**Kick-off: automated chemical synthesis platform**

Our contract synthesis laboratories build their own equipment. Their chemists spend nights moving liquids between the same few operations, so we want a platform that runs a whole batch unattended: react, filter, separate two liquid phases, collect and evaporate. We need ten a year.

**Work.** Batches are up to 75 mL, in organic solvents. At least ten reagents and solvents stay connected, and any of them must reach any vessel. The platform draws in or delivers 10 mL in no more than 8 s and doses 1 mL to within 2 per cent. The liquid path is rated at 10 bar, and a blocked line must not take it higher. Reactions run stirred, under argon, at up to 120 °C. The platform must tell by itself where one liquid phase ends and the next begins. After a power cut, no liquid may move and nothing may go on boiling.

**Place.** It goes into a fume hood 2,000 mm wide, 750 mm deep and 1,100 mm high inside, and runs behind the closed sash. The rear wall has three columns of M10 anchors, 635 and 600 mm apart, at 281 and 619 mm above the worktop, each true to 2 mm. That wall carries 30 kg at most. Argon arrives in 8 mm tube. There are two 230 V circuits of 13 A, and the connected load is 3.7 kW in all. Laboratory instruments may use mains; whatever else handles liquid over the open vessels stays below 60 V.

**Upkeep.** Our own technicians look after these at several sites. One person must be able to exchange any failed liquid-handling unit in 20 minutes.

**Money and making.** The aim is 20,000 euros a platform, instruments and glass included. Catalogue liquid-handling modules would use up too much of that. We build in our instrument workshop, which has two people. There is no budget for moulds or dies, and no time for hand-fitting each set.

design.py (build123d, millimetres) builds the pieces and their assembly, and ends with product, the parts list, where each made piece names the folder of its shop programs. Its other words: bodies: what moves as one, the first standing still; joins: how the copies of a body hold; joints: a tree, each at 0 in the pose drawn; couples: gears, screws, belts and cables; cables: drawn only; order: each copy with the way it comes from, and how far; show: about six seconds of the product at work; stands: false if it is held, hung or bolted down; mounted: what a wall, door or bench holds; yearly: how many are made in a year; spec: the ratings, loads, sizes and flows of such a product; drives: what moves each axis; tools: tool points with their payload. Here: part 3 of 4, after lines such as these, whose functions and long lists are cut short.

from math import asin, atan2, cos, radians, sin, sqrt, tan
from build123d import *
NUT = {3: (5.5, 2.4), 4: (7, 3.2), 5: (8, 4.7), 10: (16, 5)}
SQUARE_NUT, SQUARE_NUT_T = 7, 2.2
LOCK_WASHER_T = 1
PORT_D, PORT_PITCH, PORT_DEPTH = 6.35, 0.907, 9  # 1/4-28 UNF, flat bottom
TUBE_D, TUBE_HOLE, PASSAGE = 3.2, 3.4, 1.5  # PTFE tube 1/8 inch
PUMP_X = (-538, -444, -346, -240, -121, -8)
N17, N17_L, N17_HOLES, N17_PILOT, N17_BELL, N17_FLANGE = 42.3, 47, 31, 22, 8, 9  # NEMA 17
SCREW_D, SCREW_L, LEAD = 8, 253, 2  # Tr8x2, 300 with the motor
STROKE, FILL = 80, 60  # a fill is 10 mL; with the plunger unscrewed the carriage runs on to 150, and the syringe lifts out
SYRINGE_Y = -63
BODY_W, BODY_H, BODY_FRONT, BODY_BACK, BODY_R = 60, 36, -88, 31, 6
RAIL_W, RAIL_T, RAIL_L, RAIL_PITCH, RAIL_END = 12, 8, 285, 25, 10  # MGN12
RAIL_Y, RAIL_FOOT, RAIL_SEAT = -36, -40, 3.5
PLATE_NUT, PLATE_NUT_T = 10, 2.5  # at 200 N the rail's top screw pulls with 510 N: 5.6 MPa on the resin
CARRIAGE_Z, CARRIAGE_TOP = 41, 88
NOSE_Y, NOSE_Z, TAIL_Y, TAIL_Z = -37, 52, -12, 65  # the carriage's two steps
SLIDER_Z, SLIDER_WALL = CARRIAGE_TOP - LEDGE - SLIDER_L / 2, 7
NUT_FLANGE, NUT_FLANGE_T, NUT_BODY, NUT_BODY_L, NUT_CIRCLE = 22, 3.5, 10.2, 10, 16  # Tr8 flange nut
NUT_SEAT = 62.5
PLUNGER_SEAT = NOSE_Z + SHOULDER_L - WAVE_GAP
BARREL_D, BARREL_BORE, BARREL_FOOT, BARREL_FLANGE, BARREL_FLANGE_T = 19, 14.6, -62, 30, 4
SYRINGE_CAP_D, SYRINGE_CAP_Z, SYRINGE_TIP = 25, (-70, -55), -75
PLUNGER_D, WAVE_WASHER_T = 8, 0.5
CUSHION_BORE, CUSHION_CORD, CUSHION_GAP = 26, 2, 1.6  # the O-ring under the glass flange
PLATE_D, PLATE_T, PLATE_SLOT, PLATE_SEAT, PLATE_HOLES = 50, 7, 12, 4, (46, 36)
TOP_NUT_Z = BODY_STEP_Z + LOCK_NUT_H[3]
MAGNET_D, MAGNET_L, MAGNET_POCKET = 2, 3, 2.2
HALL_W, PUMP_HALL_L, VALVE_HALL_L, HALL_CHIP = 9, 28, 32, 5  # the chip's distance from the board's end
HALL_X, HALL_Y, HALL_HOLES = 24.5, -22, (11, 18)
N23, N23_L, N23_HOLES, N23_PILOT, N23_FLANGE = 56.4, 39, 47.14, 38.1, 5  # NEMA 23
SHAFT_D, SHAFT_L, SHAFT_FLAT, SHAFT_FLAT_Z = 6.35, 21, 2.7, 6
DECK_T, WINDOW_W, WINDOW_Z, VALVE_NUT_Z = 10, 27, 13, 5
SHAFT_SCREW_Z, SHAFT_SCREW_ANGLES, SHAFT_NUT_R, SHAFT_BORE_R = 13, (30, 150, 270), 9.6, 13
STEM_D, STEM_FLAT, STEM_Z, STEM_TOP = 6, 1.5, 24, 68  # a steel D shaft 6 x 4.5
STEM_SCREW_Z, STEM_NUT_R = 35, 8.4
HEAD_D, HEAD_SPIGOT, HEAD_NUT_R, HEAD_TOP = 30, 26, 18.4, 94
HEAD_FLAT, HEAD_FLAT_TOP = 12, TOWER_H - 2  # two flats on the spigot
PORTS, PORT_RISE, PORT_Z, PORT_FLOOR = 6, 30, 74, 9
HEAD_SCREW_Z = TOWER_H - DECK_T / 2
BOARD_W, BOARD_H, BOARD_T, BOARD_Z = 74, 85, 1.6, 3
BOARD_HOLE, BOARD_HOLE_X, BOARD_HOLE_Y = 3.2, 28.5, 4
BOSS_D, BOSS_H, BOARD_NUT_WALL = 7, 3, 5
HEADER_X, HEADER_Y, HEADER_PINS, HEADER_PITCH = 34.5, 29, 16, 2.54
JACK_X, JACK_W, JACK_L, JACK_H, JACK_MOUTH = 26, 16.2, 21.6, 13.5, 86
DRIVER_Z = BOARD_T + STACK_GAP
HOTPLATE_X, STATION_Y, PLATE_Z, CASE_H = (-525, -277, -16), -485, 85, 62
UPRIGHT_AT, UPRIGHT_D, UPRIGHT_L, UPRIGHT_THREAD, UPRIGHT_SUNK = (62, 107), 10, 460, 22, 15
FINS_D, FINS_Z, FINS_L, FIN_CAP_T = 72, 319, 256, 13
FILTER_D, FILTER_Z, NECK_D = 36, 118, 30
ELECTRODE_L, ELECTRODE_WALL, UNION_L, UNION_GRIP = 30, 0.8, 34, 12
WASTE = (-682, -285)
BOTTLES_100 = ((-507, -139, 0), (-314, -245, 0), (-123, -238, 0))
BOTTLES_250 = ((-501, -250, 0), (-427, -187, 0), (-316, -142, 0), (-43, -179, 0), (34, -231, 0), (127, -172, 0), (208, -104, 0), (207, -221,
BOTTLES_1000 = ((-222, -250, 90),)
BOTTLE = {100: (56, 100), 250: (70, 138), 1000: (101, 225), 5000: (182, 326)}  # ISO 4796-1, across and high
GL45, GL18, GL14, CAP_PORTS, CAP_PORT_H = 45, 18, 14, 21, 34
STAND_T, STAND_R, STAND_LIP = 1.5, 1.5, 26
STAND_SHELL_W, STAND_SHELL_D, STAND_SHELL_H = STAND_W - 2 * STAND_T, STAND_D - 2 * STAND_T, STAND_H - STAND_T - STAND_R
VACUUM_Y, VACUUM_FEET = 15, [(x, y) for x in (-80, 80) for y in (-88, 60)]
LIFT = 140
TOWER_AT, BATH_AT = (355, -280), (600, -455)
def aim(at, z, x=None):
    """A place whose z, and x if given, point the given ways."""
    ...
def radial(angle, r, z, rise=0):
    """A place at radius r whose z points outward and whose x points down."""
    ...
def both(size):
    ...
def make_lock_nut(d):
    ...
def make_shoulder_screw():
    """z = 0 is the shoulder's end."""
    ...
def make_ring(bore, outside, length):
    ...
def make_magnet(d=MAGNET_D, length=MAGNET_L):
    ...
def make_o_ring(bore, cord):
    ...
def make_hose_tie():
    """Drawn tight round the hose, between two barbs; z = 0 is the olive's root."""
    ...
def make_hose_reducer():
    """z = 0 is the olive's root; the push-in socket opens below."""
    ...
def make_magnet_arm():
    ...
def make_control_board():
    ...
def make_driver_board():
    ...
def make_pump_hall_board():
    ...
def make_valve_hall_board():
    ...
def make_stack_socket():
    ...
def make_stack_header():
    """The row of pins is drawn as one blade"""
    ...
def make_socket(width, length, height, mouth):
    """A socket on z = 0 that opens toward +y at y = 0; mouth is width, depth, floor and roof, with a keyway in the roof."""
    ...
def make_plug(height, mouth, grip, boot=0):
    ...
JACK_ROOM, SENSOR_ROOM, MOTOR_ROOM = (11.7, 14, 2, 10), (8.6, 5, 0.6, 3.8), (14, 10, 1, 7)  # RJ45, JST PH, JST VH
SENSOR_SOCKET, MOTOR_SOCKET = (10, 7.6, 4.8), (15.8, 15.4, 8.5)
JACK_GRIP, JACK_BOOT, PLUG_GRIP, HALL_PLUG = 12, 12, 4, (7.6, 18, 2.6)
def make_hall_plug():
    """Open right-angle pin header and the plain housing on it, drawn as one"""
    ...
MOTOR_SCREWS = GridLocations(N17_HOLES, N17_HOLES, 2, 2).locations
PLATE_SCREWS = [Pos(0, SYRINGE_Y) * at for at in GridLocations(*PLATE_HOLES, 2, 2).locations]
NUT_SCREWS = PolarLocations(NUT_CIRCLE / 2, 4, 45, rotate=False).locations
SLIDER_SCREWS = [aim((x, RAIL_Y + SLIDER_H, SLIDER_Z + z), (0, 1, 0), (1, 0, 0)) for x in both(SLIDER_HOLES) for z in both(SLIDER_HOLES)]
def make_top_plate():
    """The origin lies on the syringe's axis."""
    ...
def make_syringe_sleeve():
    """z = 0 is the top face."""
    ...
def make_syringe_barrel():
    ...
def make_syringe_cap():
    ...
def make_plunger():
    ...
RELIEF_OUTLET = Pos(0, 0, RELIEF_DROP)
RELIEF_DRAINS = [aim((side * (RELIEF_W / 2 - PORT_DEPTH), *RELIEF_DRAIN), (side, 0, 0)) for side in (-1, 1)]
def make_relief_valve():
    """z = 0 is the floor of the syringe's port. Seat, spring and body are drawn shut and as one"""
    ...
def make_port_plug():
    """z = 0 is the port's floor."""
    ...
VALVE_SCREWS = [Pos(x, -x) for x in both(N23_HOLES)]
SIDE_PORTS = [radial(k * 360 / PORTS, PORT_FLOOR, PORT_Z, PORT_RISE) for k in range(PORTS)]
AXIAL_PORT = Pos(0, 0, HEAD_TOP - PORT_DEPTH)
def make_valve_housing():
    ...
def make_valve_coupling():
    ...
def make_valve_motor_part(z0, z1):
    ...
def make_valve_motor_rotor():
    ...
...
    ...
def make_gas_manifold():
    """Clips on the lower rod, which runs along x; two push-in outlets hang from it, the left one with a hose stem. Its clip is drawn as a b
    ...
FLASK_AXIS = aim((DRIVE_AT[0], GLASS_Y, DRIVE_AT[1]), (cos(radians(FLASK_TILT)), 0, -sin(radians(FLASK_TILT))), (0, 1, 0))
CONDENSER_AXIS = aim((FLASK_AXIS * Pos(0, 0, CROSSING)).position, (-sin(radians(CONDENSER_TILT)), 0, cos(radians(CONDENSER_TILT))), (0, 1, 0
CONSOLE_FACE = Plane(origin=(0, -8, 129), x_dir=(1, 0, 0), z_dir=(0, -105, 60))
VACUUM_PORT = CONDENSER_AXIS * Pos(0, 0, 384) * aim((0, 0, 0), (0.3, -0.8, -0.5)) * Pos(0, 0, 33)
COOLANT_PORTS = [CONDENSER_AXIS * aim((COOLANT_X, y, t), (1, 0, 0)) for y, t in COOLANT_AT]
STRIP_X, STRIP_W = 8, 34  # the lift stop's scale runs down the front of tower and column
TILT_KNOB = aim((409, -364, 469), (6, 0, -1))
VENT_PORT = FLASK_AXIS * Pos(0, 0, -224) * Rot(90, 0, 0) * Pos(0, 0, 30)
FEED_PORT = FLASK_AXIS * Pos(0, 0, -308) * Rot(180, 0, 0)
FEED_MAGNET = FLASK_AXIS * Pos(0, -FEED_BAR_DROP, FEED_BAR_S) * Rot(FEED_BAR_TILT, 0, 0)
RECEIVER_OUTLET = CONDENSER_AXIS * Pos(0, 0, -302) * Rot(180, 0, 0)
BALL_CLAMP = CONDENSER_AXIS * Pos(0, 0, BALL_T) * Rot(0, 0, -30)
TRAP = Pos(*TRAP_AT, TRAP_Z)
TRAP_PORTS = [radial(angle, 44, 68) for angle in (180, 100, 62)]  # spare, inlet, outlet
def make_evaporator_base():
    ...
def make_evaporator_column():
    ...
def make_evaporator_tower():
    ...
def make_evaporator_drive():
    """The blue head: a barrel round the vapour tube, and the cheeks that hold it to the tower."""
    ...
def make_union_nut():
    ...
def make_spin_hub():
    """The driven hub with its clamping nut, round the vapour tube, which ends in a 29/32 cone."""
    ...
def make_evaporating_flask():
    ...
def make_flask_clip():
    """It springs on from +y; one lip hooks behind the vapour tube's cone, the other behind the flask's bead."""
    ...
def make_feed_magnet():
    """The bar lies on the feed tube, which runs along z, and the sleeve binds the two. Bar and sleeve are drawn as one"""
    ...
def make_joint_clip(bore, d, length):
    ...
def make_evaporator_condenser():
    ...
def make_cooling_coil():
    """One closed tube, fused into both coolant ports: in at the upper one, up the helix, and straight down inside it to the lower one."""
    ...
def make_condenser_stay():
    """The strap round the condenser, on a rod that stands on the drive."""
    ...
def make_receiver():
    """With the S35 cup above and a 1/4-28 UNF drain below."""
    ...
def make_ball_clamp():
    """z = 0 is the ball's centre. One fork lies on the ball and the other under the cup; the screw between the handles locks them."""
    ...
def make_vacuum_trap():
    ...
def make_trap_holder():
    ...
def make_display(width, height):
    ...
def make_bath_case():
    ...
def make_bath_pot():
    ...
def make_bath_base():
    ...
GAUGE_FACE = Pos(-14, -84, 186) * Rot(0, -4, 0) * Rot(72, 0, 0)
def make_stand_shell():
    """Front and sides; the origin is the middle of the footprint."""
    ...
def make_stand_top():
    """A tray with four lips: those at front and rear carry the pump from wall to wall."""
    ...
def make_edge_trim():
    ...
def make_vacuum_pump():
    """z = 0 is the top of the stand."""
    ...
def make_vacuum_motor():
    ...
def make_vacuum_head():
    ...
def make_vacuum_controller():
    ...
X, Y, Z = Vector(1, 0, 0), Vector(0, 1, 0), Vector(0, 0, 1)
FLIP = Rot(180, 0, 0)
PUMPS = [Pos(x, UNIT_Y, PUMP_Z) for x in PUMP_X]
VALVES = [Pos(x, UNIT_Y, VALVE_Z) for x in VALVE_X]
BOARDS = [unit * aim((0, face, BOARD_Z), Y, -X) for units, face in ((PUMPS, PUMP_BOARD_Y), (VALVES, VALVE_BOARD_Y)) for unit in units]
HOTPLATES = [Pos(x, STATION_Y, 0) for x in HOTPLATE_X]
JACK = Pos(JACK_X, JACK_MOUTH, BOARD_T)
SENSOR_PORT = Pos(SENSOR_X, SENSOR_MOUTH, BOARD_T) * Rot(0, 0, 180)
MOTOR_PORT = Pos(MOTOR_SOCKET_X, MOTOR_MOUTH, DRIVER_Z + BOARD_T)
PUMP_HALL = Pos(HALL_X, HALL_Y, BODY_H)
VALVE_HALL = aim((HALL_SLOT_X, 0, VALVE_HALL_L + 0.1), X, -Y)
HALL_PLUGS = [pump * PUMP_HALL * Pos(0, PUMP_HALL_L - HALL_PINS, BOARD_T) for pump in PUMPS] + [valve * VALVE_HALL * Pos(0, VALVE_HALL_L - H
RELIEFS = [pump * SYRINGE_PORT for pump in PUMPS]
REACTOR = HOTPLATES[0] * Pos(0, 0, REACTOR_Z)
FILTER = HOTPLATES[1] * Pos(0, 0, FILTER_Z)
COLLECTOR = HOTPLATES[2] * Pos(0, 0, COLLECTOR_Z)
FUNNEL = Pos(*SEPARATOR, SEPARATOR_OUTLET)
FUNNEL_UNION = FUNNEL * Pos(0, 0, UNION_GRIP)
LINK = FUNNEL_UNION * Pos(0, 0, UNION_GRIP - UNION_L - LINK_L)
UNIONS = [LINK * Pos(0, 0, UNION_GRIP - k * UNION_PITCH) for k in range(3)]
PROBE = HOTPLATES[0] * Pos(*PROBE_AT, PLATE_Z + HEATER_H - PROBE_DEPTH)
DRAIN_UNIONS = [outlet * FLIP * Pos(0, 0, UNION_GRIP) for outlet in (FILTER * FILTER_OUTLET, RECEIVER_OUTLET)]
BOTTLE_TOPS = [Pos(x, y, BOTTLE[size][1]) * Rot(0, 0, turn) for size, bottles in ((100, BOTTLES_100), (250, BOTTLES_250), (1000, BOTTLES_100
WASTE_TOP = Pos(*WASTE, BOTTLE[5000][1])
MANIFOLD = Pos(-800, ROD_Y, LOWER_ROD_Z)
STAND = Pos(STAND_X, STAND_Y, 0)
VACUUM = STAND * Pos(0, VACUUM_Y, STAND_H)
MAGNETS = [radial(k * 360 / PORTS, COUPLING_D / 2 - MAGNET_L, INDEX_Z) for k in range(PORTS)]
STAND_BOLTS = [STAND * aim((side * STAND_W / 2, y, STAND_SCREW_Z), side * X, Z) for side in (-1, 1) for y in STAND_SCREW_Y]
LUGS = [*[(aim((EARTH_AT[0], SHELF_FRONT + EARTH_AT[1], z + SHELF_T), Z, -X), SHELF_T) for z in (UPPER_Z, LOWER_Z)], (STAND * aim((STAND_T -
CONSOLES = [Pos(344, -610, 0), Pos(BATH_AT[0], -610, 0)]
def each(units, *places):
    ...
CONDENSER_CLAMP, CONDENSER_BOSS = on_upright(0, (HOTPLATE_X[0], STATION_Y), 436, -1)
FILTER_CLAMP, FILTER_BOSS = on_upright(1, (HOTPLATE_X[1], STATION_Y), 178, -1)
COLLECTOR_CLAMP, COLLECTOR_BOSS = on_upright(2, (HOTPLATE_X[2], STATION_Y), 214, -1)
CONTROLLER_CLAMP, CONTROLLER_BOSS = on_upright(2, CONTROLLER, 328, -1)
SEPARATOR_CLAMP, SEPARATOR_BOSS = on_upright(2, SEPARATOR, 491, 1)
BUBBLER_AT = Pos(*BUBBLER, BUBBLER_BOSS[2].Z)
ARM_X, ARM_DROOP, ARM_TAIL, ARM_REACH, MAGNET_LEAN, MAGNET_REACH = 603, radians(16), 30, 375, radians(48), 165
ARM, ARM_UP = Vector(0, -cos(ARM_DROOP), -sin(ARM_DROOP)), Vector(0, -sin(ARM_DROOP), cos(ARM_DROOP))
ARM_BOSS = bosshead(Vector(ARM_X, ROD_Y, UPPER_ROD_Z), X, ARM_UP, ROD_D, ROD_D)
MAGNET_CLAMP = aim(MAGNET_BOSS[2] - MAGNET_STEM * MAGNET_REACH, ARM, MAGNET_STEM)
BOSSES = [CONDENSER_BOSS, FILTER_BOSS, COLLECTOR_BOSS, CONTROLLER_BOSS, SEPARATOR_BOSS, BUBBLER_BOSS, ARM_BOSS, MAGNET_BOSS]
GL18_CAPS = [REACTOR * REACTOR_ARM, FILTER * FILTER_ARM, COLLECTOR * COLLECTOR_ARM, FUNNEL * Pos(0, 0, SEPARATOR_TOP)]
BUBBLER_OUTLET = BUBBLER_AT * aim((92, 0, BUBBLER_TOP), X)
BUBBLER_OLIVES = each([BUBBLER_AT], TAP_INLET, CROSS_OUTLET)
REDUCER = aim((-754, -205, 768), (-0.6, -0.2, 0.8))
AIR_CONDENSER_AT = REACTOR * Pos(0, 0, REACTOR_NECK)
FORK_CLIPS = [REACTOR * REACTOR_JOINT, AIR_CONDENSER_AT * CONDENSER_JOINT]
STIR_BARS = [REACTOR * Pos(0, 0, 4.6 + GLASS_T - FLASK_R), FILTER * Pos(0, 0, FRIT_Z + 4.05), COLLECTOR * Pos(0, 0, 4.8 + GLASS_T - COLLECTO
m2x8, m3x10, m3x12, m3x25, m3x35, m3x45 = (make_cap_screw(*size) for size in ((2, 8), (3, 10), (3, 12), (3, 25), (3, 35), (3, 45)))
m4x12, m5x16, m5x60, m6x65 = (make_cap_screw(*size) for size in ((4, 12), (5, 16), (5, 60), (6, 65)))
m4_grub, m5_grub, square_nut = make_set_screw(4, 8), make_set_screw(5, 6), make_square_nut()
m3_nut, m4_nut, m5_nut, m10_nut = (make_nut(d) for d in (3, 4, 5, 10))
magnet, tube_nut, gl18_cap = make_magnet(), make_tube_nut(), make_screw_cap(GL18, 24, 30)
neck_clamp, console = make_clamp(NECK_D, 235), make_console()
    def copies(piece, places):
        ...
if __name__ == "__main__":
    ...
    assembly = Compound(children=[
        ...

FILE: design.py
        *copies(m3x10, each(PUMPS, *[at * Pos(0, 0, SLIDER_WALL) for at in SLIDER_SCREWS])),  # Block screw, thread lock
        *copies(m3x25, each(PUMPS, *[at * Pos(0, 0, NUT_SEAT) for at in NUT_SCREWS])),  # Lead nut screw, thread lock
        *copies(magnet, each(PUMPS, Pos(HALL_X, HALL_Y + HALL_CHIP, CARRIAGE_Z))),  # Home magnet
        *copies(make_syringe_sleeve(), each(PUMPS, Pos(0, SYRINGE_Y, BODY_H))),  # Syringe sleeve
        *copies(make_o_ring(CUSHION_BORE, CUSHION_CORD), each(PUMPS, Pos(0, SYRINGE_Y, BODY_H - BARREL_FLANGE_T - CUSHION_GAP / 2))),  # Syringe cushion
        *copies(make_syringe_barrel(), each(PUMPS, Pos(0, SYRINGE_Y))),  # Syringe barrel
        *copies(make_syringe_cap(), each(PUMPS, Pos(0, SYRINGE_Y))),  # Syringe cap
        *copies(make_plunger(), each(PUMPS, Pos(0, SYRINGE_Y))),  # Plunger
        *copies(make_ring(5.3, 10, WAVE_WASHER_T), each(PUMPS, Pos(0, SYRINGE_Y, PLUNGER_SEAT))),  # Plunger washer
        *copies(make_shoulder_screw(), each(PUMPS, Pos(0, SYRINGE_Y, NOSE_Z))),  # Plunger screw
        *copies(make_top_plate(), each(PUMPS, Pos(0, SYRINGE_Y, BODY_H))),  # Top plate
        *copies(m3x35, each(PUMPS, *[at * Pos(0, 0, BODY_H + PLATE_SEAT) for at in PLATE_SCREWS])),  # Top plate screw
        *copies(make_lock_nut(3), each(PUMPS, *[at * Pos(0, 0, TOP_NUT_Z) * FLIP for at in PLATE_SCREWS])),  # Top plate nut
        *copies(make_pump_hall_board(), each(PUMPS, PUMP_HALL)),  # Pump home sensor board
        *copies(m2x8, each(PUMPS, *[PUMP_HALL * Pos(0, y, BOARD_T) for y in HALL_HOLES])),  # Sensor screw
        *copies(make_relief_valve(), RELIEFS),  # Relief valve
        *copies(tube_nut, each(RELIEFS, RELIEF_OUTLET)),  # Syringe tube nut
        *copies(tube_nut, each(RELIEFS, RELIEF_DRAINS[0]) + each(RELIEFS[:-1], RELIEF_DRAINS[1])),  # Drain tube nut
        RELIEFS[-1] * RELIEF_DRAINS[1] * make_port_plug(),  # Drain plug-1
        # Valves
        *copies(make_valve_housing(), VALVES),  # Valve housing
        *copies(make_valve_motor_part(-9, 0), VALVES),  # Valve motor flange
        *copies(make_valve_motor_part(-29, -9), VALVES),  # Valve motor stator
        *copies(make_valve_motor_part(-N23_L, -29), VALVES),  # Valve motor end bell
        *copies(make_valve_motor_rotor(), VALVES),  # Valve motor rotor
        *copies(m5x16, each(VALVES, *[at * Pos(0, 0, -N23_FLANGE - LOCK_WASHER_T) * FLIP for at in VALVE_SCREWS])),  # Valve motor screw
        *copies(make_ring(5.3, 10, LOCK_WASHER_T), each(VALVES, *[at * Pos(0, 0, -N23_FLANGE - LOCK_WASHER_T) for at in VALVE_SCREWS])),  # Lock washer
        *copies(m5_nut, each(VALVES, *[at * Pos(0, 0, VALVE_NUT_Z) for at in VALVE_SCREWS])),  # Valve motor nut
        *copies(make_valve_coupling(), VALVES),  # Valve coupling
        *copies(m3x12, each(VALVES, *[radial(a, 12 + (SHAFT_FLAT if a == 270 else SHAFT_D / 2), SHAFT_SCREW_Z) for a in SHAFT_SCREW_ANGLES])),  # Coupling screw, thread lock
        *copies(m3_nut, each(VALVES, *[radial(a, SHAFT_NUT_R - NUT[3][1], SHAFT_SCREW_Z) for a in SHAFT_SCREW_ANGLES])),  # Coupling nut
        # A magnet's north pole is its upper end: outward on the five index magnets, inward on the home magnet
        *copies(magnet, each(VALVES, *MAGNETS[1:])),  # Index magnet
        *copies(magnet, each(VALVES, MAGNETS[0] * Pos(0, 0, MAGNET_L) * FLIP)),  # Reversed home magnet
        *copies(m4_grub, each(VALVES, radial(180, STEM_FLAT + 8, STEM_SCREW_Z))),  # Stem set screw, thread lock
        *copies(square_nut, each(VALVES, radial(180, STEM_NUT_R - SQUARE_NUT_T, STEM_SCREW_Z))),  # Stem square nut
        *copies(make_valve_head(), VALVES),  # Valve head
        *copies(make_valve_gland(), VALVES),  # Valve gland
        *copies(make_valve_rotor(), VALVES),  # Valve rotor
        *copies(make_valve_stem(), VALVES),  # Valve stem
        *copies(m4_grub, each(VALVES, radial(180, HEAD_FLAT + 8, HEAD_SCREW_Z))),  # Head set screw, thread lock
        *copies(square_nut, each(VALVES, radial(180, HEAD_NUT_R - SQUARE_NUT_T, HEAD_SCREW_Z))),  # Head square nut
        *copies(tube_nut, each(VALVES, *SIDE_PORTS, AXIAL_PORT)),  # Valve tube nut
        *copies(make_valve_hall_board(), each(VALVES, VALVE_HALL)),  # Valve home sensor board
        # Boards of pumps and valves
        *copies(make_control_board(), BOARDS),  # Control board
        *copies(m3x10, each(BOARDS, *[Pos(x, BOARD_HOLE_Y, BOARD_T) for x in both(2 * BOARD_HOLE_X)])),  # Board screw
        *copies(m3_nut, each(BOARDS, *[Pos(x, BOARD_HOLE_Y, -BOARD_NUT_WALL - NUT[3][1]) for x in both(2 * BOARD_HOLE_X)])),  # Board nut
        *copies(make_socket(JACK_W, JACK_L, JACK_H, JACK_ROOM), each(BOARDS, JACK)),  # Network jack
        *copies(make_plug(JACK_H, JACK_ROOM, JACK_GRIP, JACK_BOOT), each(BOARDS, JACK)),  # Network plug
        *copies(make_socket(*SENSOR_SOCKET, SENSOR_ROOM), each(BOARDS, SENSOR_PORT)),  # Sensor socket
        *copies(make_plug(SENSOR_SOCKET[2], SENSOR_ROOM, PLUG_GRIP), each(BOARDS, SENSOR_PORT)),  # Sensor plug
        *copies(make_stack_socket(), each(BOARDS, *[Pos(x, HEADER_Y, BOARD_T) for x in both(2 * HEADER_X)])),  # Stack socket
        *copies(make_driver_board(), each(BOARDS, Pos(0, 0, DRIVER_Z))),  # Driver board
        *copies(make_stack_header(), each(BOARDS, *[Pos(x, HEADER_Y, DRIVER_Z) for x in both(2 * HEADER_X)])),  # Stack header
        *copies(make_socket(*MOTOR_SOCKET, MOTOR_ROOM), each(BOARDS, MOTOR_PORT)),  # Motor socket
        *copies(make_plug(MOTOR_SOCKET[2], MOTOR_ROOM, 2 * PLUG_GRIP), each(BOARDS, MOTOR_PORT)),  # Motor plug
        *copies(make_hall_plug(), HALL_PLUGS),  # Hall connector
        # Hotplates, uprights and clamps
        *copies(make_hotplate_case(), HOTPLATES),  # Hotplate case
        *copies(make_hotplate_panel(), HOTPLATES),  # Hotplate panel
        *copies(make_knob(30, 14), each(HOTPLATES, *KNOBS)),  # Hotplate knob
        *copies(make_heat_shield(), HOTPLATES),  # Hotplate shield
        *copies(make_heating_plate(), HOTPLATES),  # Hotplate top
        *copies(make_stirrer_rotor(), HOTPLATES),  # Stirrer rotor
        *copies(make_stir_bar(), STIR_BARS),  # Stir bar
        *copies(make_upright(), each(HOTPLATES, Pos(*UPRIGHT_AT, CASE_H - UPRIGHT_SUNK))),  # Upright
        *copies(m10_nut, each(HOTPLATES, Pos(*UPRIGHT_AT, CASE_H))),  # Upright nut
        *copies(make_bosshead(), [boss[0] for boss in BOSSES]),  # Bosshead
        *copies(make_thumb_screw(), [screw for boss in BOSSES for screw in boss[1]]),  # Thumb screw
        CONDENSER_CLAMP * make_clamp(FINS_D, 255),  # Condenser clamp-1
        FILTER_CLAMP * make_clamp(FILTER_D, 235),  # Filter clamp-1
        *copies(neck_clamp, [COLLECTOR_CLAMP, SEPARATOR_CLAMP, MAGNET_CLAMP]),  # Neck clamp
        CONTROLLER_CLAMP * make_clamp(NECK_D, 210, flat=True),  # Flat clamp-1
        BUBBLER_AT * Rot(0, 0, 90) * make_clamp(FILTER_D, 150),  # Bubbler clamp-1
        aim(ARM_BOSS[2] - ARM * ARM_TAIL, ARM) * make_magnet_arm(),  # Magnet arm-1
        MAGNET_CLAMP * Pos(0, 0, -10) * make_magnet(NECK_D, 20),  # Lifting magnet-1
        # Reactor, filter, collecting flask, separator and gas line
        HOTPLATES[0] * Pos(0, 0, PLATE_Z) * make_heating_block(),  # Heating block-1
        PROBE * make_probe(),  # Temperature probe-1
        HOTPLATES[0] * PROBE_SOCKET * make_probe_plug(),  # Probe plug-1
        REACTOR * make_reactor_flask(),  # Reactor flask-1
        AIR_CONDENSER_AT * make_condenser_tube(),  # Air condenser tube-1
        *copies(make_fork_clip(), FORK_CLIPS),  # Fork clip
        HOTPLATES[0] * Pos(0, 0, FINS_Z) * make_condenser_fins(),  # Air condenser fins-1
        *copies(make_ring(28, FINS_D, FIN_CAP_T), each(HOTPLATES[:1], Pos(0, 0, FINS_Z - FIN_CAP_T), Pos(0, 0, FINS_Z + FINS_L))),  # Air condenser cap
        FILTER * make_filter(),  # Filter-1
        FILTER * make_frit(),  # Filter frit-1
        COLLECTOR * make_collecting_flask(),  # Collecting flask-1
        FUNNEL * make_separator(),  # Separator-1
        *copies(make_union(PORT_D), [FUNNEL_UNION, *DRAIN_UNIONS]),  # Outlet union
        LINK * make_link(),  # Outlet tube-1
        *copies(make_union(TUBE_D), UNIONS),  # Tube union
        *copies(make_electrode(), each(UNIONS[:2], Pos(0, 0, UNION_GRIP - UNION_L - ELECTRODE_L))),  # Electrode

        CONTROLLER_CLAMP * make_sensor_controller(),  # Conductivity controller-1
        BUBBLER_AT * make_bubbler(),  # Bubbler-1
        BUBBLER_AT * Pos(TAP_X, 0, TAP_TOP) * make_bubbler_tap(),  # Bubbler tap-1
        BUBBLER_AT * make_bubbler_oil(),  # Bubbler oil-1
        *copies(gl18_cap, GL18_CAPS),  # Tube cap
        BUBBLER_OUTLET * make_hose_cap(GL18, 24, 30),  # Gas cap-1
        *copies(make_hose_tie(), BUBBLER_OLIVES),  # Hose tie
        REDUCER * make_hose_reducer(),  # Hose reducer-1
        MANIFOLD * make_gas_manifold(),  # Argon manifold-1
        # Bottles
        *copies(make_bottle(100), [Pos(x, y) for x, y, _ in BOTTLES_100]),  # Small bottle
        *copies(make_bottle(250), [Pos(x, y) for x, y, _ in BOTTLES_250]),  # Reagent bottle
        *copies(make_bottle(1000), [Pos(x, y) for x, y, _ in BOTTLES_1000]),  # Solvent bottle
        *copies(make_small_holder(), [Pos(x, y) for x, y, _ in BOTTLES_100]),  # Small holder
        *copies(make_reagent_holder(), [Pos(x, y) for x, y, _ in BOTTLES_250]),  # Reagent holder
        *copies(make_bottle_cap(), BOTTLE_TOPS),  # Bottle cap
        Pos(*WASTE) * make_bottle(5000),  # Waste bottle-1
        Pos(*WASTE) * make_waste(),  # Waste liquid-1
        WASTE_TOP * make_bottle_cap(waste=True),  # Waste cap-1
        # Evaporator and bath
        Pos() * make_evaporator_base(),  # Evaporator base-1
        Pos(*TOWER_AT) * make_evaporator_column(),  # Evaporator column-1
        CONSOLES[0] * console,  # Evaporator console-1
        CONSOLES[0] * CONSOLE_FACE.location * Pos(-34, -46) * make_display(50, 42),  # Evaporator display-1
        CONSOLES[0] * CONSOLE_FACE.location * Pos(56, -72) * make_knob(44, 12),  # Evaporator knob-1
        *copies(make_knob(12, 3), [CONSOLES[0] * CONSOLE_FACE.location * Pos(-72, -24 - 19 * k) for k in range(4)]),  # Evaporator key
        Pos(*TOWER_AT) * make_evaporator_tower(),  # Evaporator tower-1
        aim((TOWER_AT[0] + STRIP_X, TOWER_AT[1] - 62, 247), -Y) * make_knob(32, 6),  # Lift stop button-1
        Pos() * make_evaporator_drive(),  # Evaporator drive-1
        TILT_KNOB * make_knob(26, 24),  # Tilt lock knob-1
        FLASK_AXIS * make_union_nut(),  # Condenser union nut-1
        FLASK_AXIS * make_spin_hub(),  # Evaporator hub-1
        FLASK_AXIS * make_flask_clip(),  # Flask clip-1
        FLASK_AXIS * make_evaporating_flask(),  # Evaporating flask-1
        Pos() * make_evaporator_condenser(),  # Evaporator condenser-1
        CONDENSER_AXIS * make_cooling_coil(),  # Cooling coil-1
        CONDENSER_AXIS * make_condenser_stay(),  # Condenser stay-1
        FLASK_AXIS * Pos(0, 0, -248) * make_joint_clip(24, 42, 14),  # Feed clip-1
        FEED_PORT * gl18_cap,  # Feed cap-1
        FEED_MAGNET * make_feed_magnet(),  # Feed tube magnet-1
        *copies(make_hose_cap(GL14, 20, 21), [VACUUM_PORT, *COOLANT_PORTS, *each([TRAP], *TRAP_PORTS[1:])]),  # Hose cap
        *copies(make_screw_cap(GL14, 20, 21, 0), [VENT_PORT, TRAP * TRAP_PORTS[0]]),  # Blind cap
        BALL_CLAMP * make_ball_clamp(),  # Ball joint clamp-1
        CONDENSER_AXIS * make_receiver(),  # Receiver-1
        TRAP * make_vacuum_trap(),  # Vacuum trap-1
        TRAP * make_trap_holder(),  # Trap holder-1
        Pos(*BATH_AT) * make_bath_base(),  # Bath base-1
        Pos(*BATH_AT) * make_bath_case(),  # Bath case-1
        Pos(*BATH_AT) * make_bath_pot(),  # Bath pot-1
        CONSOLES[1] * console,  # Bath console-1
        CONSOLES[1] * CONSOLE_FACE.location * Pos(-24, -46) * make_display(50, 42),  # Bath display-1
        CONSOLES[1] * CONSOLE_FACE.location * Pos(56, -72) * make_knob(44, 12),  # Bath knob-1
        # Vacuum pump on its stand
        STAND * make_stand_shell(),  # Stand shell-1
        STAND * make_stand_top(),  # Stand top-1
        *copies(m4x12, STAND_BOLTS),  # Stand screw
        *copies(make_lock_nut(4), each(STAND_BOLTS, Pos(0, 0, -2 * STAND_T) * FLIP)),  # Stand nut
        *copies(make_edge_trim(), [STAND * Pos(x, 0) for x in both(STAND_SHELL_W - STAND_T)]),  # Stand edge trim
        *copies(m4x12, [VACUUM * Pos(*at, -STAND_T) * FLIP for at in VACUUM_FEET]),  # Vacuum pump screw, thread lock
        VACUUM * make_vacuum_pump(),  # Vacuum pump-1
        VACUUM * make_vacuum_motor(),  # Vacuum pump motor-1
        VACUUM * make_vacuum_head(),  # Vacuum pump head-1
        VACUUM * make_vacuum_controller(),  # Vacuum controller-1
        VACUUM * GAUGE_FACE * Pos(-6, 84) * make_display(84, 56),  # Vacuum display-1
        VACUUM * GAUGE_FACE * Pos(-14, 34) * make_knob(32, 12),  # Vacuum knob-1
        *copies(make_knob(13, 3), each([VACUUM * GAUGE_FACE], Pos(52, 98), Pos(52, 81), Pos(52, 64), Pos(28, 40))),  # Vacuum key
    ])


# ======== The product

AMBER, STEEL, ALU, GLASS = "#c8b247 plastic", "stainless steel", "aluminium", "clear"
BLUE, BLACK, WHITE, RED, GREY, LIGHT = "#1533a8 plastic", "black plastic", "white plastic", "#c0242a plastic", "#71809a paint", "#b4b9c2 plastic"
IKA_BLUE, DARK, MASK = "#27478f plastic", "#3a3c40 plastic", "#14602e plastic"


def made(folder, material, finish, **more):
    return {"folder": folder, "material": material, "finish": finish, **more}


def bought(name, finish, material, grams, *threads, **more):
    return {"bought": name, "finish": finish, "material": material, "grams": grams, **({"threads": list(threads)} if threads else {}), **more}


def thread(male, d, pitch, place, z0, z1):
    return {"male": male, "d": d, "pitch": pitch, "from": list((place * Pos(0, 0, z0)).position), "to": list((place * Pos(0, 0, z1)).position)}


def gl(male, d, place=Pos()):
    """A GL screw neck or its cap; z = 0 of place is the glass rim."""
    return thread(male, d, {GL45: 4, GL18: 3, GL14: 2.5}[d], place, 0, -11 if d == GL14 else -19)


def port(place):
    return thread(False, PORT_D, PORT_PITCH, place, PORT_DEPTH, 0)


PUMP_MOTOR = f"NEMA 17 stepper motor, 0.45 N m, 1.5 A, with Tr8x2 lead screw {SCREW_L} mm and flange nut"
VALVE_MOTOR = "NEMA 23 stepper motor 23HS0420, 0.6 N m, 2 A, D-cut shaft"
GUIDE, SYRINGE = "MGN12 profile rail 285 mm with MGN12H block", "gas-tight glass syringe 10 mL, bore 14.6, 14 bar, PTFE piston, 1/4-28 UNF"
SELECTOR = "six-way selection valve V-240, 1/4-28 UNF ports"
HOTPLATE = "magnetic stirrer hotplate IKA RCT, 230 V 650 W, with thermostat, thermal cut-out and stirrer motor with speed encoder"
EVAPORATOR = "rotary evaporator IKA RV 10, 230 V 75 W, with motor lift, end switches, spin motor, speed sensor and vertical glass set; without power the lift rises"
BATH = "heating bath IKA HB 10, 230 V 1350 W, with thermostat and thermal cut-out"
VACUUM_UNIT = "diaphragm vacuum pump 230 V 160 W, on four rubber buffers tapped M4, with CVC 3000 controller"
MOTOR_BOLT, POST_BOLT = "socket screw M5x16 with captive serrated lock washer", "socket screw M6x65 with captive washer 18 mm"
AIR_CONDENSER, GLASS_FILTER, GAS_BUBBLER = "finned air condenser 29/32 with gas adapter", "glass filter 29/32 with frit", "oil bubbler with dip tube, tap, two hose olives 8 mm and its filling of silicone oil"
BOSSHEAD, TUBE_NUT = "laboratory bosshead for rods to 13 mm, with thumb screws", "flangeless tube nut 1/4-28 UNF with ferrule, for 3.2 mm tube"
NUT_THREAD = thread(True, PORT_D, PORT_PITCH, Pos(), PORT_DEPTH + 0.5, 0)
SQUARE = bought("DIN 562 square nut M4", "zinc steel", "steel", 0.6, thread(False, 4, 0.7, Pos(), 0, SQUARE_NUT_T))
BORO = "glass"

PIECES = {
    "Wall post": made("wall_post", "aluminium 6061-T6", ALU),
    "Rod block": made("rod_block", "aluminium 6061-T6", ALU),
    "Upper rod": made("upper_rod", "stainless steel 304", STEEL),
    "Lower rod": made("lower_rod", "stainless steel 304", STEEL),
    "Magnet arm": made("magnet_arm", "stainless steel 304", STEEL),
    "Upright": made("upright", "stainless steel 303", STEEL, threads=[thread(True, UPRIGHT_D, 1.5, Pos(), UPRIGHT_THREAD, 0)]),
    "Pump shelf": made("pump_shelf", "aluminium 6063-T6", ALU),
    "Valve shelf": made("valve_shelf", "aluminium 6063-T6", ALU),
    "Pump body": made("pump_body", "resin", AMBER),
    "Carriage": made("carriage", "resin", AMBER),
    "Top plate": made("top_plate", "resin", AMBER),
    "Syringe sleeve": made("syringe_sleeve", "resin", AMBER),
    "Valve housing": made("valve_housing", "resin", AMBER),
    "Valve coupling": made("valve_coupling", "resin", AMBER),
    "Small holder": made("small_holder", "resin", AMBER),
    "Reagent holder": made("reagent_holder", "resin", AMBER),
    "Control board": made("control_board", "FR4", MASK),
    "Driver board": made("driver_board", "FR4", MASK),
    "Pump home sensor board": made("pump_hall_board", "FR4", MASK),
    "Valve home sensor board": made("valve_hall_board", "FR4", MASK),
    "Heating block": made("heating_block", "aluminium 6061-T6", ALU),
    "Electrode": made("electrode", "stainless steel 316", STEEL),
    "Stand shell": made("stand_shell", "stainless steel 304", STEEL),
    "Stand top": made("stand_top", "stainless steel 304", STEEL),
    **{name: {"bought": size} for size, names in {
        "ISO4762 M3x10": ["Board screw", "Rail screw, thread lock", "Block screw, thread lock"],
        "ISO4762 M3x12": ["Coupling screw, thread lock"], "ISO4762 M3x25": ["Lead nut screw, thread lock"], "ISO4762 M3x35": ["Pump motor screw", "Top plate screw"],
        "ISO4762 M4x12": ["Shelf screw, thread lock", "Stand screw", "Vacuum pump screw, thread lock", "Earth stud"], "ISO4762 M3x45": ["Pump foot screw, thread lock"], "ISO4762 M5x60": ["Valve foot screw, thread lock"],
        "ISO4026 M4x8": ["Stem set screw, thread lock", "Head set screw, thread lock"], "ISO4026 M5x6": ["Rod set screw"],
        "ISO4032 M3": ["Coupling nut", "Board nut"], "ISO4032 M4": ["Earth nut"], "ISO4032 M5": ["Valve motor nut"], "ISO4035 M10": ["Upright nut"],
        "ISO10511 M3": ["Top plate nut"], "ISO10511 M4": ["Stand nut"], "CLINCH M5": ["Valve shelf nut"],
        "DIN137 M5": ["Plunger washer"], "ORING 26x2": ["Syringe cushion"], "MAGNET 2x3": ["Home magnet", "Index magnet", "Reversed home magnet"]}.items() for name in names},
    "Post screw": bought(POST_BOLT, "blackened steel", "steel", 16, thread(True, 6, 1, Pos(), -41, -65)),
    "Post washer": bought(POST_BOLT, "zinc steel", "steel", 3),
    "Valve motor screw": bought(MOTOR_BOLT, "blackened steel", "steel", 4, thread(True, 5, 0.8, Pos(), -2, -16)),
    "Plunger screw": bought("socket shoulder screw 5 x 12, thread M4, with locking patch", STEEL, "stainless steel", 4, thread(True, 4, 0.7, Pos(), 0, -8)),
    "Rail nut": bought("square plate nut M3, 10 x 10 x 2.5", "zinc steel", "steel", 1.8, thread(False, 3, 0.5, Pos(), 0, PLATE_NUT_T)),
    "Cable clip": bought("self-adhesive cable clip, 18 mm", BLACK, "PA6", 2),
    "Stand edge trim": bought("self-adhesive rubber edge trim for 1.5 mm sheet, 180 long", "black rubber", "rubber NBR", 9),
    "Sensor screw": bought("thread-forming screw for plastics 2 x 8, socket head", "zinc steel", "steel", 0.3, thread(True, 2, -0.9, Pos(), 0, -8)),
    "Lock washer": bought(MOTOR_BOLT, "zinc steel", "steel", 0.4),
    "Earth lock washer": bought("DIN 6798 serrated lock washer A4.3", "zinc steel", "steel", 0.3),
    "Earth lug": bought("earth ring terminal M4, crimped, for 2.5 mm2", "tin", "copper", 1),
    "Stem square nut": SQUARE,
    "Head square nut": SQUARE,
    "Pump motor flange": bought(PUMP_MOTOR, ALU, "aluminium", 35, *[thread(False, 3, 0.5, at, 0, -N17_FLANGE) for at in MOTOR_SCREWS]),
    "Pump motor stator": bought(PUMP_MOTOR, "black paint", "steel", 210),
    "Pump motor end bell": bought(PUMP_MOTOR, ALU, "aluminium", 30),
    "Pump motor rotor with lead screw": bought(PUMP_MOTOR, "#6b5d48 steel", "steel", 170),
    "Lead nut": bought(PUMP_MOTOR, "brass", "brass", 12, *[thread(False, 3, 0.5, at, 0, -NUT_FLANGE_T) for at in NUT_SCREWS]),
    "Guide rail": bought(GUIDE, "#8a6a4a steel", "steel", 185),
    "Guide block": bought(GUIDE, STEEL, "steel", 54, *[thread(False, 3, 0.5, Pos(0, -RAIL_Y, -SLIDER_Z) * at, 0, -4) for at in SLIDER_SCREWS]),
    "Syringe barrel": bought(SYRINGE, GLASS, BORO, 30),
    "Syringe cap": bought(SYRINGE, "#cfc3a0 plastic", "PEEK", 8, port(Pos(0, 0, SYRINGE_TIP + PORT_DEPTH) * FLIP)),
    "Plunger": bought(SYRINGE, STEEL, "stainless steel", 45, thread(False, 4, 0.7, Pos(), NOSE_Z, NOSE_Z - 11)),
    "Relief valve": bought("relief valve, PEEK with perfluoroelastomer seat, opens at 9 bar and passes 1.7 mL/s by 9.5, with swivelling stem, outlet and two drain ports 1/4-28 UNF", "#cfc3a0 plastic", "PEEK", 30,
                           NUT_THREAD, *[port(at) for at in (RELIEF_OUTLET, *RELIEF_DRAINS)]),
    "Syringe tube nut": bought(TUBE_NUT, WHITE, "PEEK", 1, NUT_THREAD),
    "Drain tube nut": bought(TUBE_NUT, WHITE, "PEEK", 1, NUT_THREAD),
    "Drain plug": bought("plug 1/4-28 UNF, flat bottom", WHITE, "PEEK", 1, NUT_THREAD),
    "Valve tube nut": bought(TUBE_NUT, "#e6dcc0 plastic", "PEEK", 1, NUT_THREAD),
    "Valve motor flange": bought(VALVE_MOTOR, ALU, "aluminium", 55),
    "Valve motor stator": bought(VALVE_MOTOR, "black paint", "steel", 210),
    "Valve motor end bell": bought(VALVE_MOTOR, ALU, "aluminium", 55),
    "Valve motor rotor": bought(VALVE_MOTOR, STEEL, "steel", 150),
    "Valve head": bought(SELECTOR, "#a5281f plastic", "PEEK", 30, *[port(at) for at in (*SIDE_PORTS, AXIAL_PORT)]),
    "Valve gland": bought(SELECTOR, "#c88a55 plastic", "PEEK", 2),
    "Valve rotor": bought(SELECTOR, WHITE, "PTFE", 3),
    "Valve stem": bought(SELECTOR, STEEL, "stainless steel", 9),
    "Network jack": bought("RJ45 socket with PoE+ magnetics and rectifiers, 0.72 A, pins as ARJP11A", "nickel steel", "steel", 6),
    "Network plug": bought("RJ45 plug with boot", "#14603c plastic", "PC", 3),
    "Sensor socket": bought("JST PH socket, 4 ways", WHITE, "PA6", 0.4),
    "Sensor plug": bought("JST PH plug, 4 ways", WHITE, "PA6", 0.3),
    "Motor socket": bought("JST VH socket, 4 ways, 10 A", WHITE, "PA6", 2),
    "Motor plug": bought("JST VH plug, 4 ways, 10 A", WHITE, "PA6", 2),
    # Two more JST PH sockets on each control board, serial port and spare sensor, stay empty in use.
    "Stack socket": bought("board-to-board connector, socket with 16 contacts at 2.54 mm, 3 A", BLACK, "PBT", 1.5),
    "Stack header": bought("board-to-board connector, plug with 16 contacts at 2.54 mm, 3 A", BLACK, "PBT", 1),
    # Ground is the middle pin, so a housing that is put on the wrong way round does no harm; the lead's other plug is keyed.
    "Hall connector": bought("connector, 3 ways at 2.54 mm: open right-angle pin header with Molex 70066 housing, 7.6 x 2.5", BLACK, "PBT", 0.6),
    "Hotplate case": bought(HOTPLATE, GREY, "aluminium", 1600, thread(False, UPRIGHT_D, 1.5, Pos(*UPRIGHT_AT), CASE_H, CASE_H - UPRIGHT_SUNK - 3)),
    "Hotplate panel": bought(HOTPLATE, "#8e949c plastic", "glass", 30),
    "Hotplate knob": bought(HOTPLATE, DARK, "ABS", 8),
    "Hotplate shield": bought(HOTPLATE, "blackened steel", "steel", 200),
    "Hotplate top": bought(HOTPLATE, "#857a68 steel", "aluminium", 400),
    "Stirrer rotor": bought(HOTPLATE, STEEL, "steel", 250),
    "Temperature probe": bought("Pt1000 temperature probe 3 x 230, with lead", STEEL, "stainless steel", 25),
    "Probe plug": bought("DIN plug, 5 pins, keyed", BLACK, "PA6", 12),
    "Stir bar": bought("PTFE-coated magnet stir bar 20 x 8", WHITE, "magnet", 4),
    "Bosshead": bought(BOSSHEAD, "#8d9095 steel", "zinc", 90, thread(False, 6, 1, Pos(), BOSS_JAW, BOSS_END), thread(False, 6, 1, Pos(), -BOSS_JAW, -BOSS_END)),
    "Thumb screw": bought("thumb screw M6x30 with tommy bar", "#5d5a52 steel", "steel", 15, thread(True, 6, 1, Pos(), 30, 0)),
    "Condenser clamp": bought("retort clamp with wing screw, jaws to 90 mm", STEEL, "steel", 260),
    "Filter clamp": bought("retort clamp with wing screw, jaws to 50 mm", STEEL, "steel", 190),
    "Neck clamp": bought("retort clamp with wing screw, jaws to 40 mm", STEEL, "steel", 180),
    "Flat clamp": bought("retort clamp with wing screw, flat jaws to 40 mm", STEEL, "steel", 170),
    "Bubbler clamp": bought("short retort clamp with wing screw, jaws to 50 mm", "#5d5a52 steel", "steel", 140),
    # The lifting magnet is turned in its clamp until a pole faces the raised flask. It then draws the feed tube's bar up, and the tube's end out of the product, before the flask is vented.
    "Lifting magnet": bought("neodymium magnet N42, 30 x 20, magnetised across its diameter", "#9a6240 steel", "magnet", 105),
    "Feed tube magnet": bought("PTFE-coated samarium-cobalt stir bar 25 x 8, in a PTFE shrink sleeve", WHITE, "magnet", 7),
    "Reactor flask": bought("two-neck flask 250 mL, 29/32, with GL18 adapter", GLASS, BORO, 150, gl(True, GL18, REACTOR_ARM)),
    "Air condenser tube": bought(AIR_CONDENSER, GLASS, BORO, 280),
    "Air condenser fins": bought(AIR_CONDENSER, "#aab2cc aluminium", "aluminium", 900),
    "Air condenser cap": bought(AIR_CONDENSER, BLACK, "POM", 50),
    "Filter": bought(GLASS_FILTER, GLASS, BORO, 130, gl(True, GL18, FILTER_ARM), thread(True, PORT_D, PORT_PITCH, FILTER_OUTLET, -UNION_GRIP, 0)),
    "Filter frit": bought(GLASS_FILTER, WHITE, BORO, 4),
    "Collecting flask": bought("two-neck flask 100 mL, with GL18 adapter", GLASS, BORO, 100, gl(True, GL18, COLLECTOR_ARM)),
    "Separator": bought("separating funnel 250 mL, with GL18 adapter and 1/4-28 UNF outlet", GLASS, BORO, 170, gl(True, GL18, Pos(0, 0, SEPARATOR_TOP)), thread(True, PORT_D, PORT_PITCH, Pos(), UNION_GRIP, 0)),
    "Outlet union": bought("straight union 1/4-28 UNF to 3.2 mm tube, with ferrule", "#cfc3a0 plastic", "PEEK", 4, thread(False, PORT_D, PORT_PITCH, Pos(), 0, -UNION_GRIP)),
    "Tube union": bought("straight union for 3.2 mm tube, with ferrules", "#cfc3a0 plastic", "PEEK", 4),
    "Outlet tube": bought("PTFE tube 3.2 x 1.5, 46 long", WHITE, "PTFE", 0.6, flexible=True),
    "Conductivity controller": bought("Arduino Nano with voltage divider in a case, 5 V over USB", "#7d8f88 plastic", "PC", 45),
    "Bubbler": bought(GAS_BUBBLER, GLASS, BORO, 140, gl(True, GL18, aim((92, 0, BUBBLER_TOP), X)), thread(False, 9, 2, Pos(TAP_X, 0, TAP_TOP), 0, -16)),
    "Bubbler tap": bought(GAS_BUBBLER, BLACK, "PTFE", 20, thread(True, 9, 2, Pos(), 0, -8)),
    "Bubbler oil": bought(GAS_BUBBLER, "#c9b46a plastic", "silicone oil", 65),
    "Tube cap": bought("GL18 bored cap with PTFE insert", "#2a52d0 plastic", "PBT", 6, gl(False, GL18)),
    "Gas cap": bought("GL18 cap with hose olive", "#2a52d0 plastic", "PBT", 7, gl(False, GL18)),
    "Hose tie": bought("cable tie 3.5 wide, cut short", WHITE, "PA6", 0.3),
    "Hose reducer": bought("hose connector, olive 8 mm to push-in 8 mm", DARK, "POM", 3),
    "Fork clip": bought("forked joint clip for 14/23 ground joints, with locking screw", "#8d9095 steel", "steel", 22),
    "Argon manifold": bought("gas manifold with push-in ports, hose stem 8 mm and rod clip", "#8d9095 steel", "aluminium", 110),
    **{name: bought(f"laboratory bottle {size} mL, GL45", GLASS, BORO, grams, gl(True, GL45, Pos(0, 0, BOTTLE[size][1])))
       for name, size, grams in (("Small bottle", 100, 110), ("Reagent bottle", 250, 190), ("Solvent bottle", 1000, 520), ("Waste bottle", 5000, 1700))},
    "Bottle cap": bought("GL45 cap with two GL14 tube ports", BLUE, "PP", 30, gl(False, GL45)),
    "Waste cap": bought("GL45 cap with seven tube ports and a vent", BLUE, "PP", 20, gl(False, GL45)),
    "Waste liquid": bought("spent solvent, 3.3 L", "#7a3c0c plastic", "liquid", 3300, prop=True),
    **{name: bought(EVAPORATOR, finish, material, grams) for name, finish, material, grams in (
        ("Evaporator base", DARK, "cast iron", 5500), ("Evaporator column", LIGHT, "aluminium", 2400), ("Evaporator console", IKA_BLUE, "ABS", 600),
        ("Evaporator display", "#9db0e6 plastic", "glass", 10), ("Evaporator knob", IKA_BLUE, "ABS", 15), ("Evaporator key", "#9db0e6 plastic", "silicone", 1), ("Evaporator tower", LIGHT, "aluminium", 2000),
        ("Lift stop button", DARK, "ABS", 5), ("Tilt lock knob", DARK, "ABS", 15), ("Evaporator drive", "#2850b4 plastic", "aluminium", 2200), ("Condenser union nut", BLACK, "PPS", 120),
        ("Evaporator hub", BLACK, "PPS", 250), ("Evaporator condenser", GLASS, BORO, 760), ("Cooling coil", GLASS, BORO, 250),
        ("Condenser stay", BLACK, "steel", 180), ("Feed clip", "#2f9160 plastic", "POM", 5), ("Feed cap", "#2a52d0 plastic", "PBT", 6), ("Hose cap", RED, "PBT", 4), ("Blind cap", RED, "PBT", 4),
        ("Vacuum trap", GLASS, BORO, 110), ("Trap holder", BLACK, "PPS", 40))},
    "Flask clip": bought("joint clip for 29/32 ground joints", RED, "POM", 12),
    "Ball joint clamp": bought("ball joint clip S35 with locking screw", STEEL, "steel", 60),
    "Evaporating flask": bought("pear flask 500 mL, 29/32, with beaded rim", GLASS, BORO, 130),  # its ground cone seats without play
    "Receiver": bought("receiving flask 500 mL with S35 cup and 1/4-28 UNF drain", GLASS, BORO, 170, thread(True, PORT_D, PORT_PITCH, CONDENSER_AXIS.inverse() * RECEIVER_OUTLET, -UNION_GRIP, 0)),
    **{name: bought(BATH, finish, material, grams) for name, finish, material, grams in (
        ("Bath base", DARK, "PBT", 600), ("Bath case", LIGHT, "PBT", 1200), ("Bath pot", STEEL, "stainless steel", 1500), ("Bath console", IKA_BLUE, "ABS", 500),
        ("Bath display", "#9db0e6 plastic", "glass", 10), ("Bath knob", IKA_BLUE, "ABS", 15))},
    "Vacuum pump": bought(VACUUM_UNIT, GREY, "aluminium", 5000, *[thread(False, 4, 0.7, Pos(*at), 0, 14) for at in VACUUM_FEET]),
    **{name: bought(VACUUM_UNIT, finish, material, grams) for name, finish, material, grams in (
        ("Vacuum pump motor", "#27507f paint", "aluminium", 1500), ("Vacuum pump head", DARK, "aluminium", 1200),
        ("Vacuum controller", "#2f6096 plastic", "ABS", 440), ("Vacuum display", "#9aa39b plastic", "glass", 20), ("Vacuum knob", BLACK, "ABS", 8), ("Vacuum key", BLACK, "silicone", 1))},
}

UNITS = range(len(PUMP_X))
STATIONS = range(len(HOTPLATE_X))


def of(unit, piece, count=1):
    """The copies of a piece that belong to one unit, counted from 0."""
    return [f"{piece}-{unit * count + k + 1}" for k in range(count)]


def one(unit, *pieces):
    return [f"{piece}-{unit + 1}" for piece in pieces]


def parts_of(name, unit=0):
    """All copies of one bought unit."""
    counts = {"Hotplate knob": 2, "Hose cap": 5, "Blind cap": 2, "Vacuum key": 4, "Evaporator key": 4, "Air condenser cap": 2}
    return [copy for piece, entry in PIECES.items() if entry.get("bought") == name for copy in of(unit, piece, counts.get(piece, 1))]


def point(place, *offset):
    return [round(v, 3) for v in (place * Pos(*offset)).position]


def way(place, *local):
    return [round(v, 5) for v in (place * Pos(*(local or (0, 0, 1)))).position - place.position]


STANDING = ["Evaporator base-1", "Evaporator column-1", "Evaporator console-1", "Evaporator display-1", "Evaporator knob-1", *of(0, "Evaporator key", 4)]
SPINNING = ["Evaporator hub-1", "Flask clip-1", "Evaporating flask-1"]
BODIES = {"frame": ["Wall post-1"]}
JOINTS, COUPLES, DRIVES, JOINS = [], [], [], []
for u in UNITS:
    plunger, screw, valve = f"plunger {u + 1}", f"lead screw {u + 1}", f"valve {u + 1}"
    BODIES[plunger] = one(u, "Carriage", "Guide block", "Lead nut", "Plunger", "Plunger washer", "Plunger screw", "Home magnet") + of(u, "Block screw, thread lock", 4) + of(u, "Lead nut screw, thread lock", 4)
    BODIES[screw] = one(u, "Pump motor rotor with lead screw")
    BODIES[valve] = (one(u, "Valve motor rotor", "Valve coupling", "Valve rotor", "Valve stem", "Stem set screw, thread lock", "Stem square nut", "Reversed home magnet")
                     + of(u, "Coupling screw, thread lock", 3) + of(u, "Coupling nut", 3) + of(u, "Index magnet", PORTS - 1))
    JOINTS += [{"name": plunger, "type": "slide", "on": "frame", "moves": plunger, "at": point(PUMPS[u], 0, RAIL_Y + RAIL_T / 2, SLIDER_Z), "axis": [0, 0, 1], "range": [0, STROKE]},
               {"name": screw, "type": "hinge", "on": "frame", "moves": screw, "at": point(PUMPS[u], 0, 0, 0), "axis": [0, 0, 1]},
               {"name": valve, "type": "hinge", "on": "frame", "moves": valve, "at": point(VALVES[u], 0, 0, 0), "axis": [0, 0, 1]}]
    COUPLES.append({"follows": screw, "drive": plunger, "ratio": -360 / LEAD, "between": one(u, "Pump motor rotor with lead screw", "Lead nut"), "unit": True})
    # 115 N asks 0.10 N m; the screw locks itself (5.2 against 8.8 degrees).
    # The motor's slip is the pump's first pressure limit, and the relief valve the second. Its driver gives 0.41 A (100 mohm, low sense range, step 11 of 32; trimmed against a gauge), so 0.123 N m and 140 N at the most, even when it creeps.
    # Less 10 N of piston friction that is 7.8 bar on the 167 mm2 bore (3 MPa in the barrel), and the driver's stall output then ends the stroke against the blocked line.
    # The valve's peak is the motor's torque at its full 2 A, for the moment of breaking away.
    DRIVES += [{"joint": plunger, "by": one(u, "Pump motor stator", "Pump motor rotor with lead screw"), "rated": 115, "peak": 140, "speed": 10},
               {"joint": valve, "by": one(u, "Valve motor stator", "Valve motor rotor"), "rated": 0.4, "peak": 0.6, "speed": 180}]
    JOINS += [[*one(u, "Home magnet", "Carriage"), "glue"], *[[copy, f"Valve coupling-{u + 1}", "glue"] for copy in of(u, "Index magnet", PORTS - 1) + one(u, "Reversed home magnet")],
              [*one(u, "Hall connector", "Pump home sensor board"), "solder"], [f"Hall connector-{u + 7}", f"Valve home sensor board-{u + 1}", "solder"]]
    for holder, nuts in ((f"Pump body-{u + 1}", of(u, "Top plate nut", 4) + of(u, "Rail nut", 3) + of(u, "Board nut", 2)),
                         (f"Valve housing-{u + 1}", of(u, "Valve motor nut", 2) + one(u, "Head square nut") + of(u + len(PUMPS), "Board nut", 2)),
                         (f"Valve coupling-{u + 1}", of(u, "Coupling nut", 3) + one(u, "Stem square nut")),
                         ("Valve shelf-1", of(u, "Valve shelf nut", 2))):
        JOINS += [[nut, holder, "press"] for nut in nuts]
    JOINS += [[f"Cable clip-{u + 1}", "Pump shelf-1", "glue"], [f"Cable clip-{u + 1 + len(PUMPS)}", "Valve shelf-1", "glue"]]
for b in range(len(BOARDS)):
    JOINS += [[*one(b, piece, board), "solder"] for piece, board in (("Network jack", "Control board"), ("Sensor socket", "Control board"), ("Motor socket", "Driver board"))]
    JOINS += [[*one(b, plug, socket), "press"] for plug, socket in (("Network plug", "Network jack"), ("Sensor plug", "Sensor socket"), ("Motor plug", "Motor socket"))]
    for socket, header in zip(of(b, "Stack socket", 2), of(b, "Stack header", 2)):
        JOINS += [[socket, f"Control board-{b + 1}", "solder"], [header, f"Driver board-{b + 1}", "solder"], [header, socket, "press"]]
for s in STATIONS:
    stirrer = f"stirrer {s + 1}"
    # The bar lies loose in its vessel, 25 to 50 above the plate, and follows the rotor's magnet through plate and glass; they are listed as one body
    BODIES[stirrer] = one(s, "Stirrer rotor", "Stir bar")
    JOINTS.append({"name": stirrer, "type": "hinge", "on": "frame", "moves": stirrer, "at": point(HOTPLATES[s], 0, 0, 40), "axis": [0, 0, 1]})
    DRIVES.append({"joint": stirrer, "by": one(s, "Hotplate case", "Stirrer rotor"), "rated": 0.02, "peak": 0.04, "speed": 9000})
    JOINS.append([*one(s, "Stir bar", "Stirrer rotor"), "magnet"])
BODIES["lift"] = [copy for copy in parts_of(EVAPORATOR) if copy not in STANDING + SPINNING] + ["Ball joint clamp-1", "Receiver-1", "Outlet union-3", "Feed tube magnet-1"]
BODIES["flask"] = SPINNING
JOINTS += [{"name": "evaporator lift", "type": "slide", "on": "frame", "moves": "lift", "at": [*TOWER_AT, 280], "axis": [0, 0, 1], "range": [-LIFT, 0]},
           {"name": "evaporator spin", "type": "hinge", "on": "lift", "moves": "flask", "at": point(FLASK_AXIS, 0, 0, 30), "axis": way(FLASK_AXIS)}]
DRIVES += [{"joint": "evaporator lift", "by": ["Evaporator column-1", "Evaporator tower-1"], "rated": 150, "peak": 250, "speed": 50},
           {"joint": "evaporator spin", "by": ["Evaporator drive-1", "Evaporator hub-1"], "rated": 0.5, "peak": 1, "speed": 1680}]
# The condenser sits in a ground cone (rests), and ferrules grip the outlet tube and the electrodes (crimp)
JOINS += [[a + "-1" * (not a[-1].isdigit()), b + "-1" * (not b[-1].isdigit()), how] for a, b, how in (
    ("Waste liquid", "Waste bottle", "rests"), ("Heating block", "Hotplate top", "rests"), ("Reactor flask", "Heating block", "rests"), ("Air condenser tube", "Reactor flask", "rests"),
    ("Condenser clamp", "Air condenser fins", "clamp"), ("Filter clamp", "Filter", "clamp"), ("Neck clamp-1", "Collecting flask", "clamp"),
    ("Neck clamp-2", "Separator", "clamp"), ("Neck clamp-3", "Lifting magnet", "clamp"), ("Flat clamp", "Conductivity controller", "clamp"), ("Bubbler clamp", "Bubbler", "clamp"),
    ("Outlet tube", "Outlet union", "crimp"), ("Outlet tube", "Tube union-1", "crimp"), ("Temperature probe", "Heating block", "rests"), ("Probe plug", "Hotplate case", "press"),
    ("Electrode-1", "Tube union-1", "crimp"), ("Electrode-1", "Tube union-2", "crimp"), ("Electrode-2", "Tube union-2", "crimp"), ("Electrode-2", "Tube union-3", "crimp"),
    ("Fork clip-1", "Reactor flask", "clamp"), ("Fork clip-2", "Air condenser tube", "clamp"), ("Argon manifold", "Lower rod", "clamp"), ("Flask clip", "Evaporating flask", "snap"), ("Flask clip", "Evaporator hub", "snap"),
    ("Ball joint clamp", "Evaporator condenser", "clamp"), ("Ball joint clamp", "Receiver", "clamp"), ("Stand edge trim-1", "Stand shell", "glue"), ("Stand edge trim-2", "Stand shell", "glue"))]


# ---- Order of assembly


def put(names, source=None, travel=20, **more):
    return {"put": names if isinstance(names, list) else [names], **({"from": list(source), "travel": travel} if source else {}), **more}


def group(name, *steps):
    return {"group": name, "steps": list(steps)}


def board_steps(b):
    """Both boards are soldered aside; the control board is screwed on, and the driver board plugged onto it."""
    control, driver = f"control {b + 1}", f"driver {b + 1}"
    return [group(control, put(one(b, "Control board")), put(one(b, "Network jack", "Sensor socket") + of(b, "Stack socket", 2), Y)),
            group(driver, put(one(b, "Driver board")), put(one(b, "Motor socket"), Y), put(of(b, "Stack header", 2), -Y)),
            *[put(nut, side, 12) for nut, side in zip(of(b, "Board nut", 2), (X, -X))],
            put("@" + control, Y), put(of(b, "Board screw", 2), Y), put("@" + driver, Y)]


def pump_steps(u):
    """The nut is screwed to the carriage on the bench; turning the lead screw then draws the carriage down until its ledges press the block onto the rests."""
    n = u + 1
    return [group(f"pump {n}",
                  put(one(u, "Pump body")), put(of(u, "Top plate nut", 4), -Z), put(of(u, "Rail nut", 3), path=[[0, -12, 0], [0, 0, -40]]),
                  put(parts_of(GUIDE, u), Z, 90), put(of(u, "Rail screw, thread lock", 3), Y, 70),
                  put([copy for copy in parts_of(PUMP_MOTOR, u) if copy != f"Lead nut-{n}"], -Z, 320), put(of(u, "Pump motor screw", 4), Z, 50),
                  group(f"pump sensor {n}", put(one(u, "Pump home sensor board")), put(one(u, "Hall connector"), Z)), put(f"@pump sensor {n}", Z), put(of(u, "Sensor screw", 2), Z),
                  put(one(u, "Syringe sleeve"), Z, 30), put(one(u, "Syringe cushion"), Z), put(parts_of(SYRINGE, u), Z, 120), put(one(u, "Top plate"), -Y, 60), put(of(u, "Top plate screw", 4), Z, 50),
                  group(f"carriage {n}", put(one(u, "Carriage")), put(one(u, "Home magnet", "Lead nut"), -Z), put(of(u, "Lead nut screw, thread lock", 4), Z, 40)),
                  put(f"@carriage {n}", Z, 240), put(of(u, "Block screw, thread lock", 4), Y, 60), put(one(u, "Plunger washer"), Z, 50), put(one(u, "Plunger screw"), Z, 50),
                  *board_steps(u), put(one(u, "Relief valve"), -Z), put(one(u, "Syringe tube nut"), -Z),
                  put(f"Drain tube nut-{n}", -X), put(f"Drain tube nut-{n + len(PUMPS)}" if n < len(PUMPS) else "Drain plug-1", X)),
            put(f"@pump {n}", Z, 100), put(of(u, "Pump foot screw, thread lock", 2), -Z, 50)]


def valve_steps(u):
    """The home magnet goes into the ringed pocket, the other way round. The motor is screwed tight last, when the clamped stem has lined the housing up."""
    n, outward = u + 1, lambda angle: way(radial(angle, 0, 0))
    return [group(f"valve unit {n}",
                  group(f"coupling {n}", put(one(u, "Valve coupling")), put(of(u, "Coupling nut", 3), -Z), put(one(u, "Stem square nut"), Z),
                        *[put(copy, outward(k * 360 / PORTS), 6) for k, copy in enumerate(one(u, "Reversed home magnet") + of(u, "Index magnet", PORTS - 1))]),
                  group(f"housing {n}", put(one(u, "Valve housing")), put(of(u, "Valve motor nut", 2) + one(u, "Head square nut"), Z, 60),
                        group(f"valve sensor {n}", put(one(u, "Valve home sensor board")), put(f"Hall connector-{u + 7}", X)), put(f"@valve sensor {n}", -Z, 40)),
                  put(parts_of(VALVE_MOTOR, u)), put(f"@coupling {n}", Z, 30),
                  *[put(copy, outward(angle)) for copy, angle in zip(of(u, "Coupling screw, thread lock", 3), SHAFT_SCREW_ANGLES)],
                  put(f"@housing {n}", Z, 50), put(parts_of(SELECTOR, u), Z, 45), put(one(u, "Head set screw, thread lock", "Stem set screw, thread lock"), -X, 30),
                  *[put(list(pair), -Z, 50) for pair in zip(of(u, "Valve motor screw", 2), of(u, "Lock washer", 2))], *board_steps(u + len(PUMPS)),
                  *[put(copy, way(at), 11) for copy, at in zip(of(u, "Valve tube nut", PORTS + 1), (*SIDE_PORTS, AXIAL_PORT))]),
            put(f"@valve unit {n}", Z, 60), put(of(u, "Valve foot screw, thread lock", 2), path=[[0, 0, 150], [0, -150, 0]])]


def clamped(k, work, rod_from=Z, work_from=Z, travel=(350, 300)):
    """Bosshead k slides onto its rod, the clamp with its work drops into it, and both screws are done up."""
    screws = [put(copy, way(at), 26) for copy, at in zip(of(k, "Thumb screw", 2), BOSSES[k][1])]
    return [put(one(k, "Bosshead"), rod_from, travel[0]), screws[0], put(work, work_from, travel[1]), screws[1]]


def cap(k):
    return put(one(k, "Tube cap"), way(GL18_CAPS[k]), 22)


def earthed(k):
    return [put(one(k, "Earth stud"), way(LUGS[k][0], 0, 0, -1)), *[put(copy, way(LUGS[k][0])) for copy in one(k, "Earth lug", "Earth lock washer", "Earth nut")]]


def numbered(piece, count):
    return of(0, piece, count)


BOTTLES = numbered("Small bottle", len(BOTTLES_100)) + numbered("Reagent bottle", len(BOTTLES_250)) + numbered("Solvent bottle", len(BOTTLES_1000))
HOLDERS = numbered("Small holder", len(BOTTLES_100)) + numbered("Reagent holder", len(BOTTLES_250))
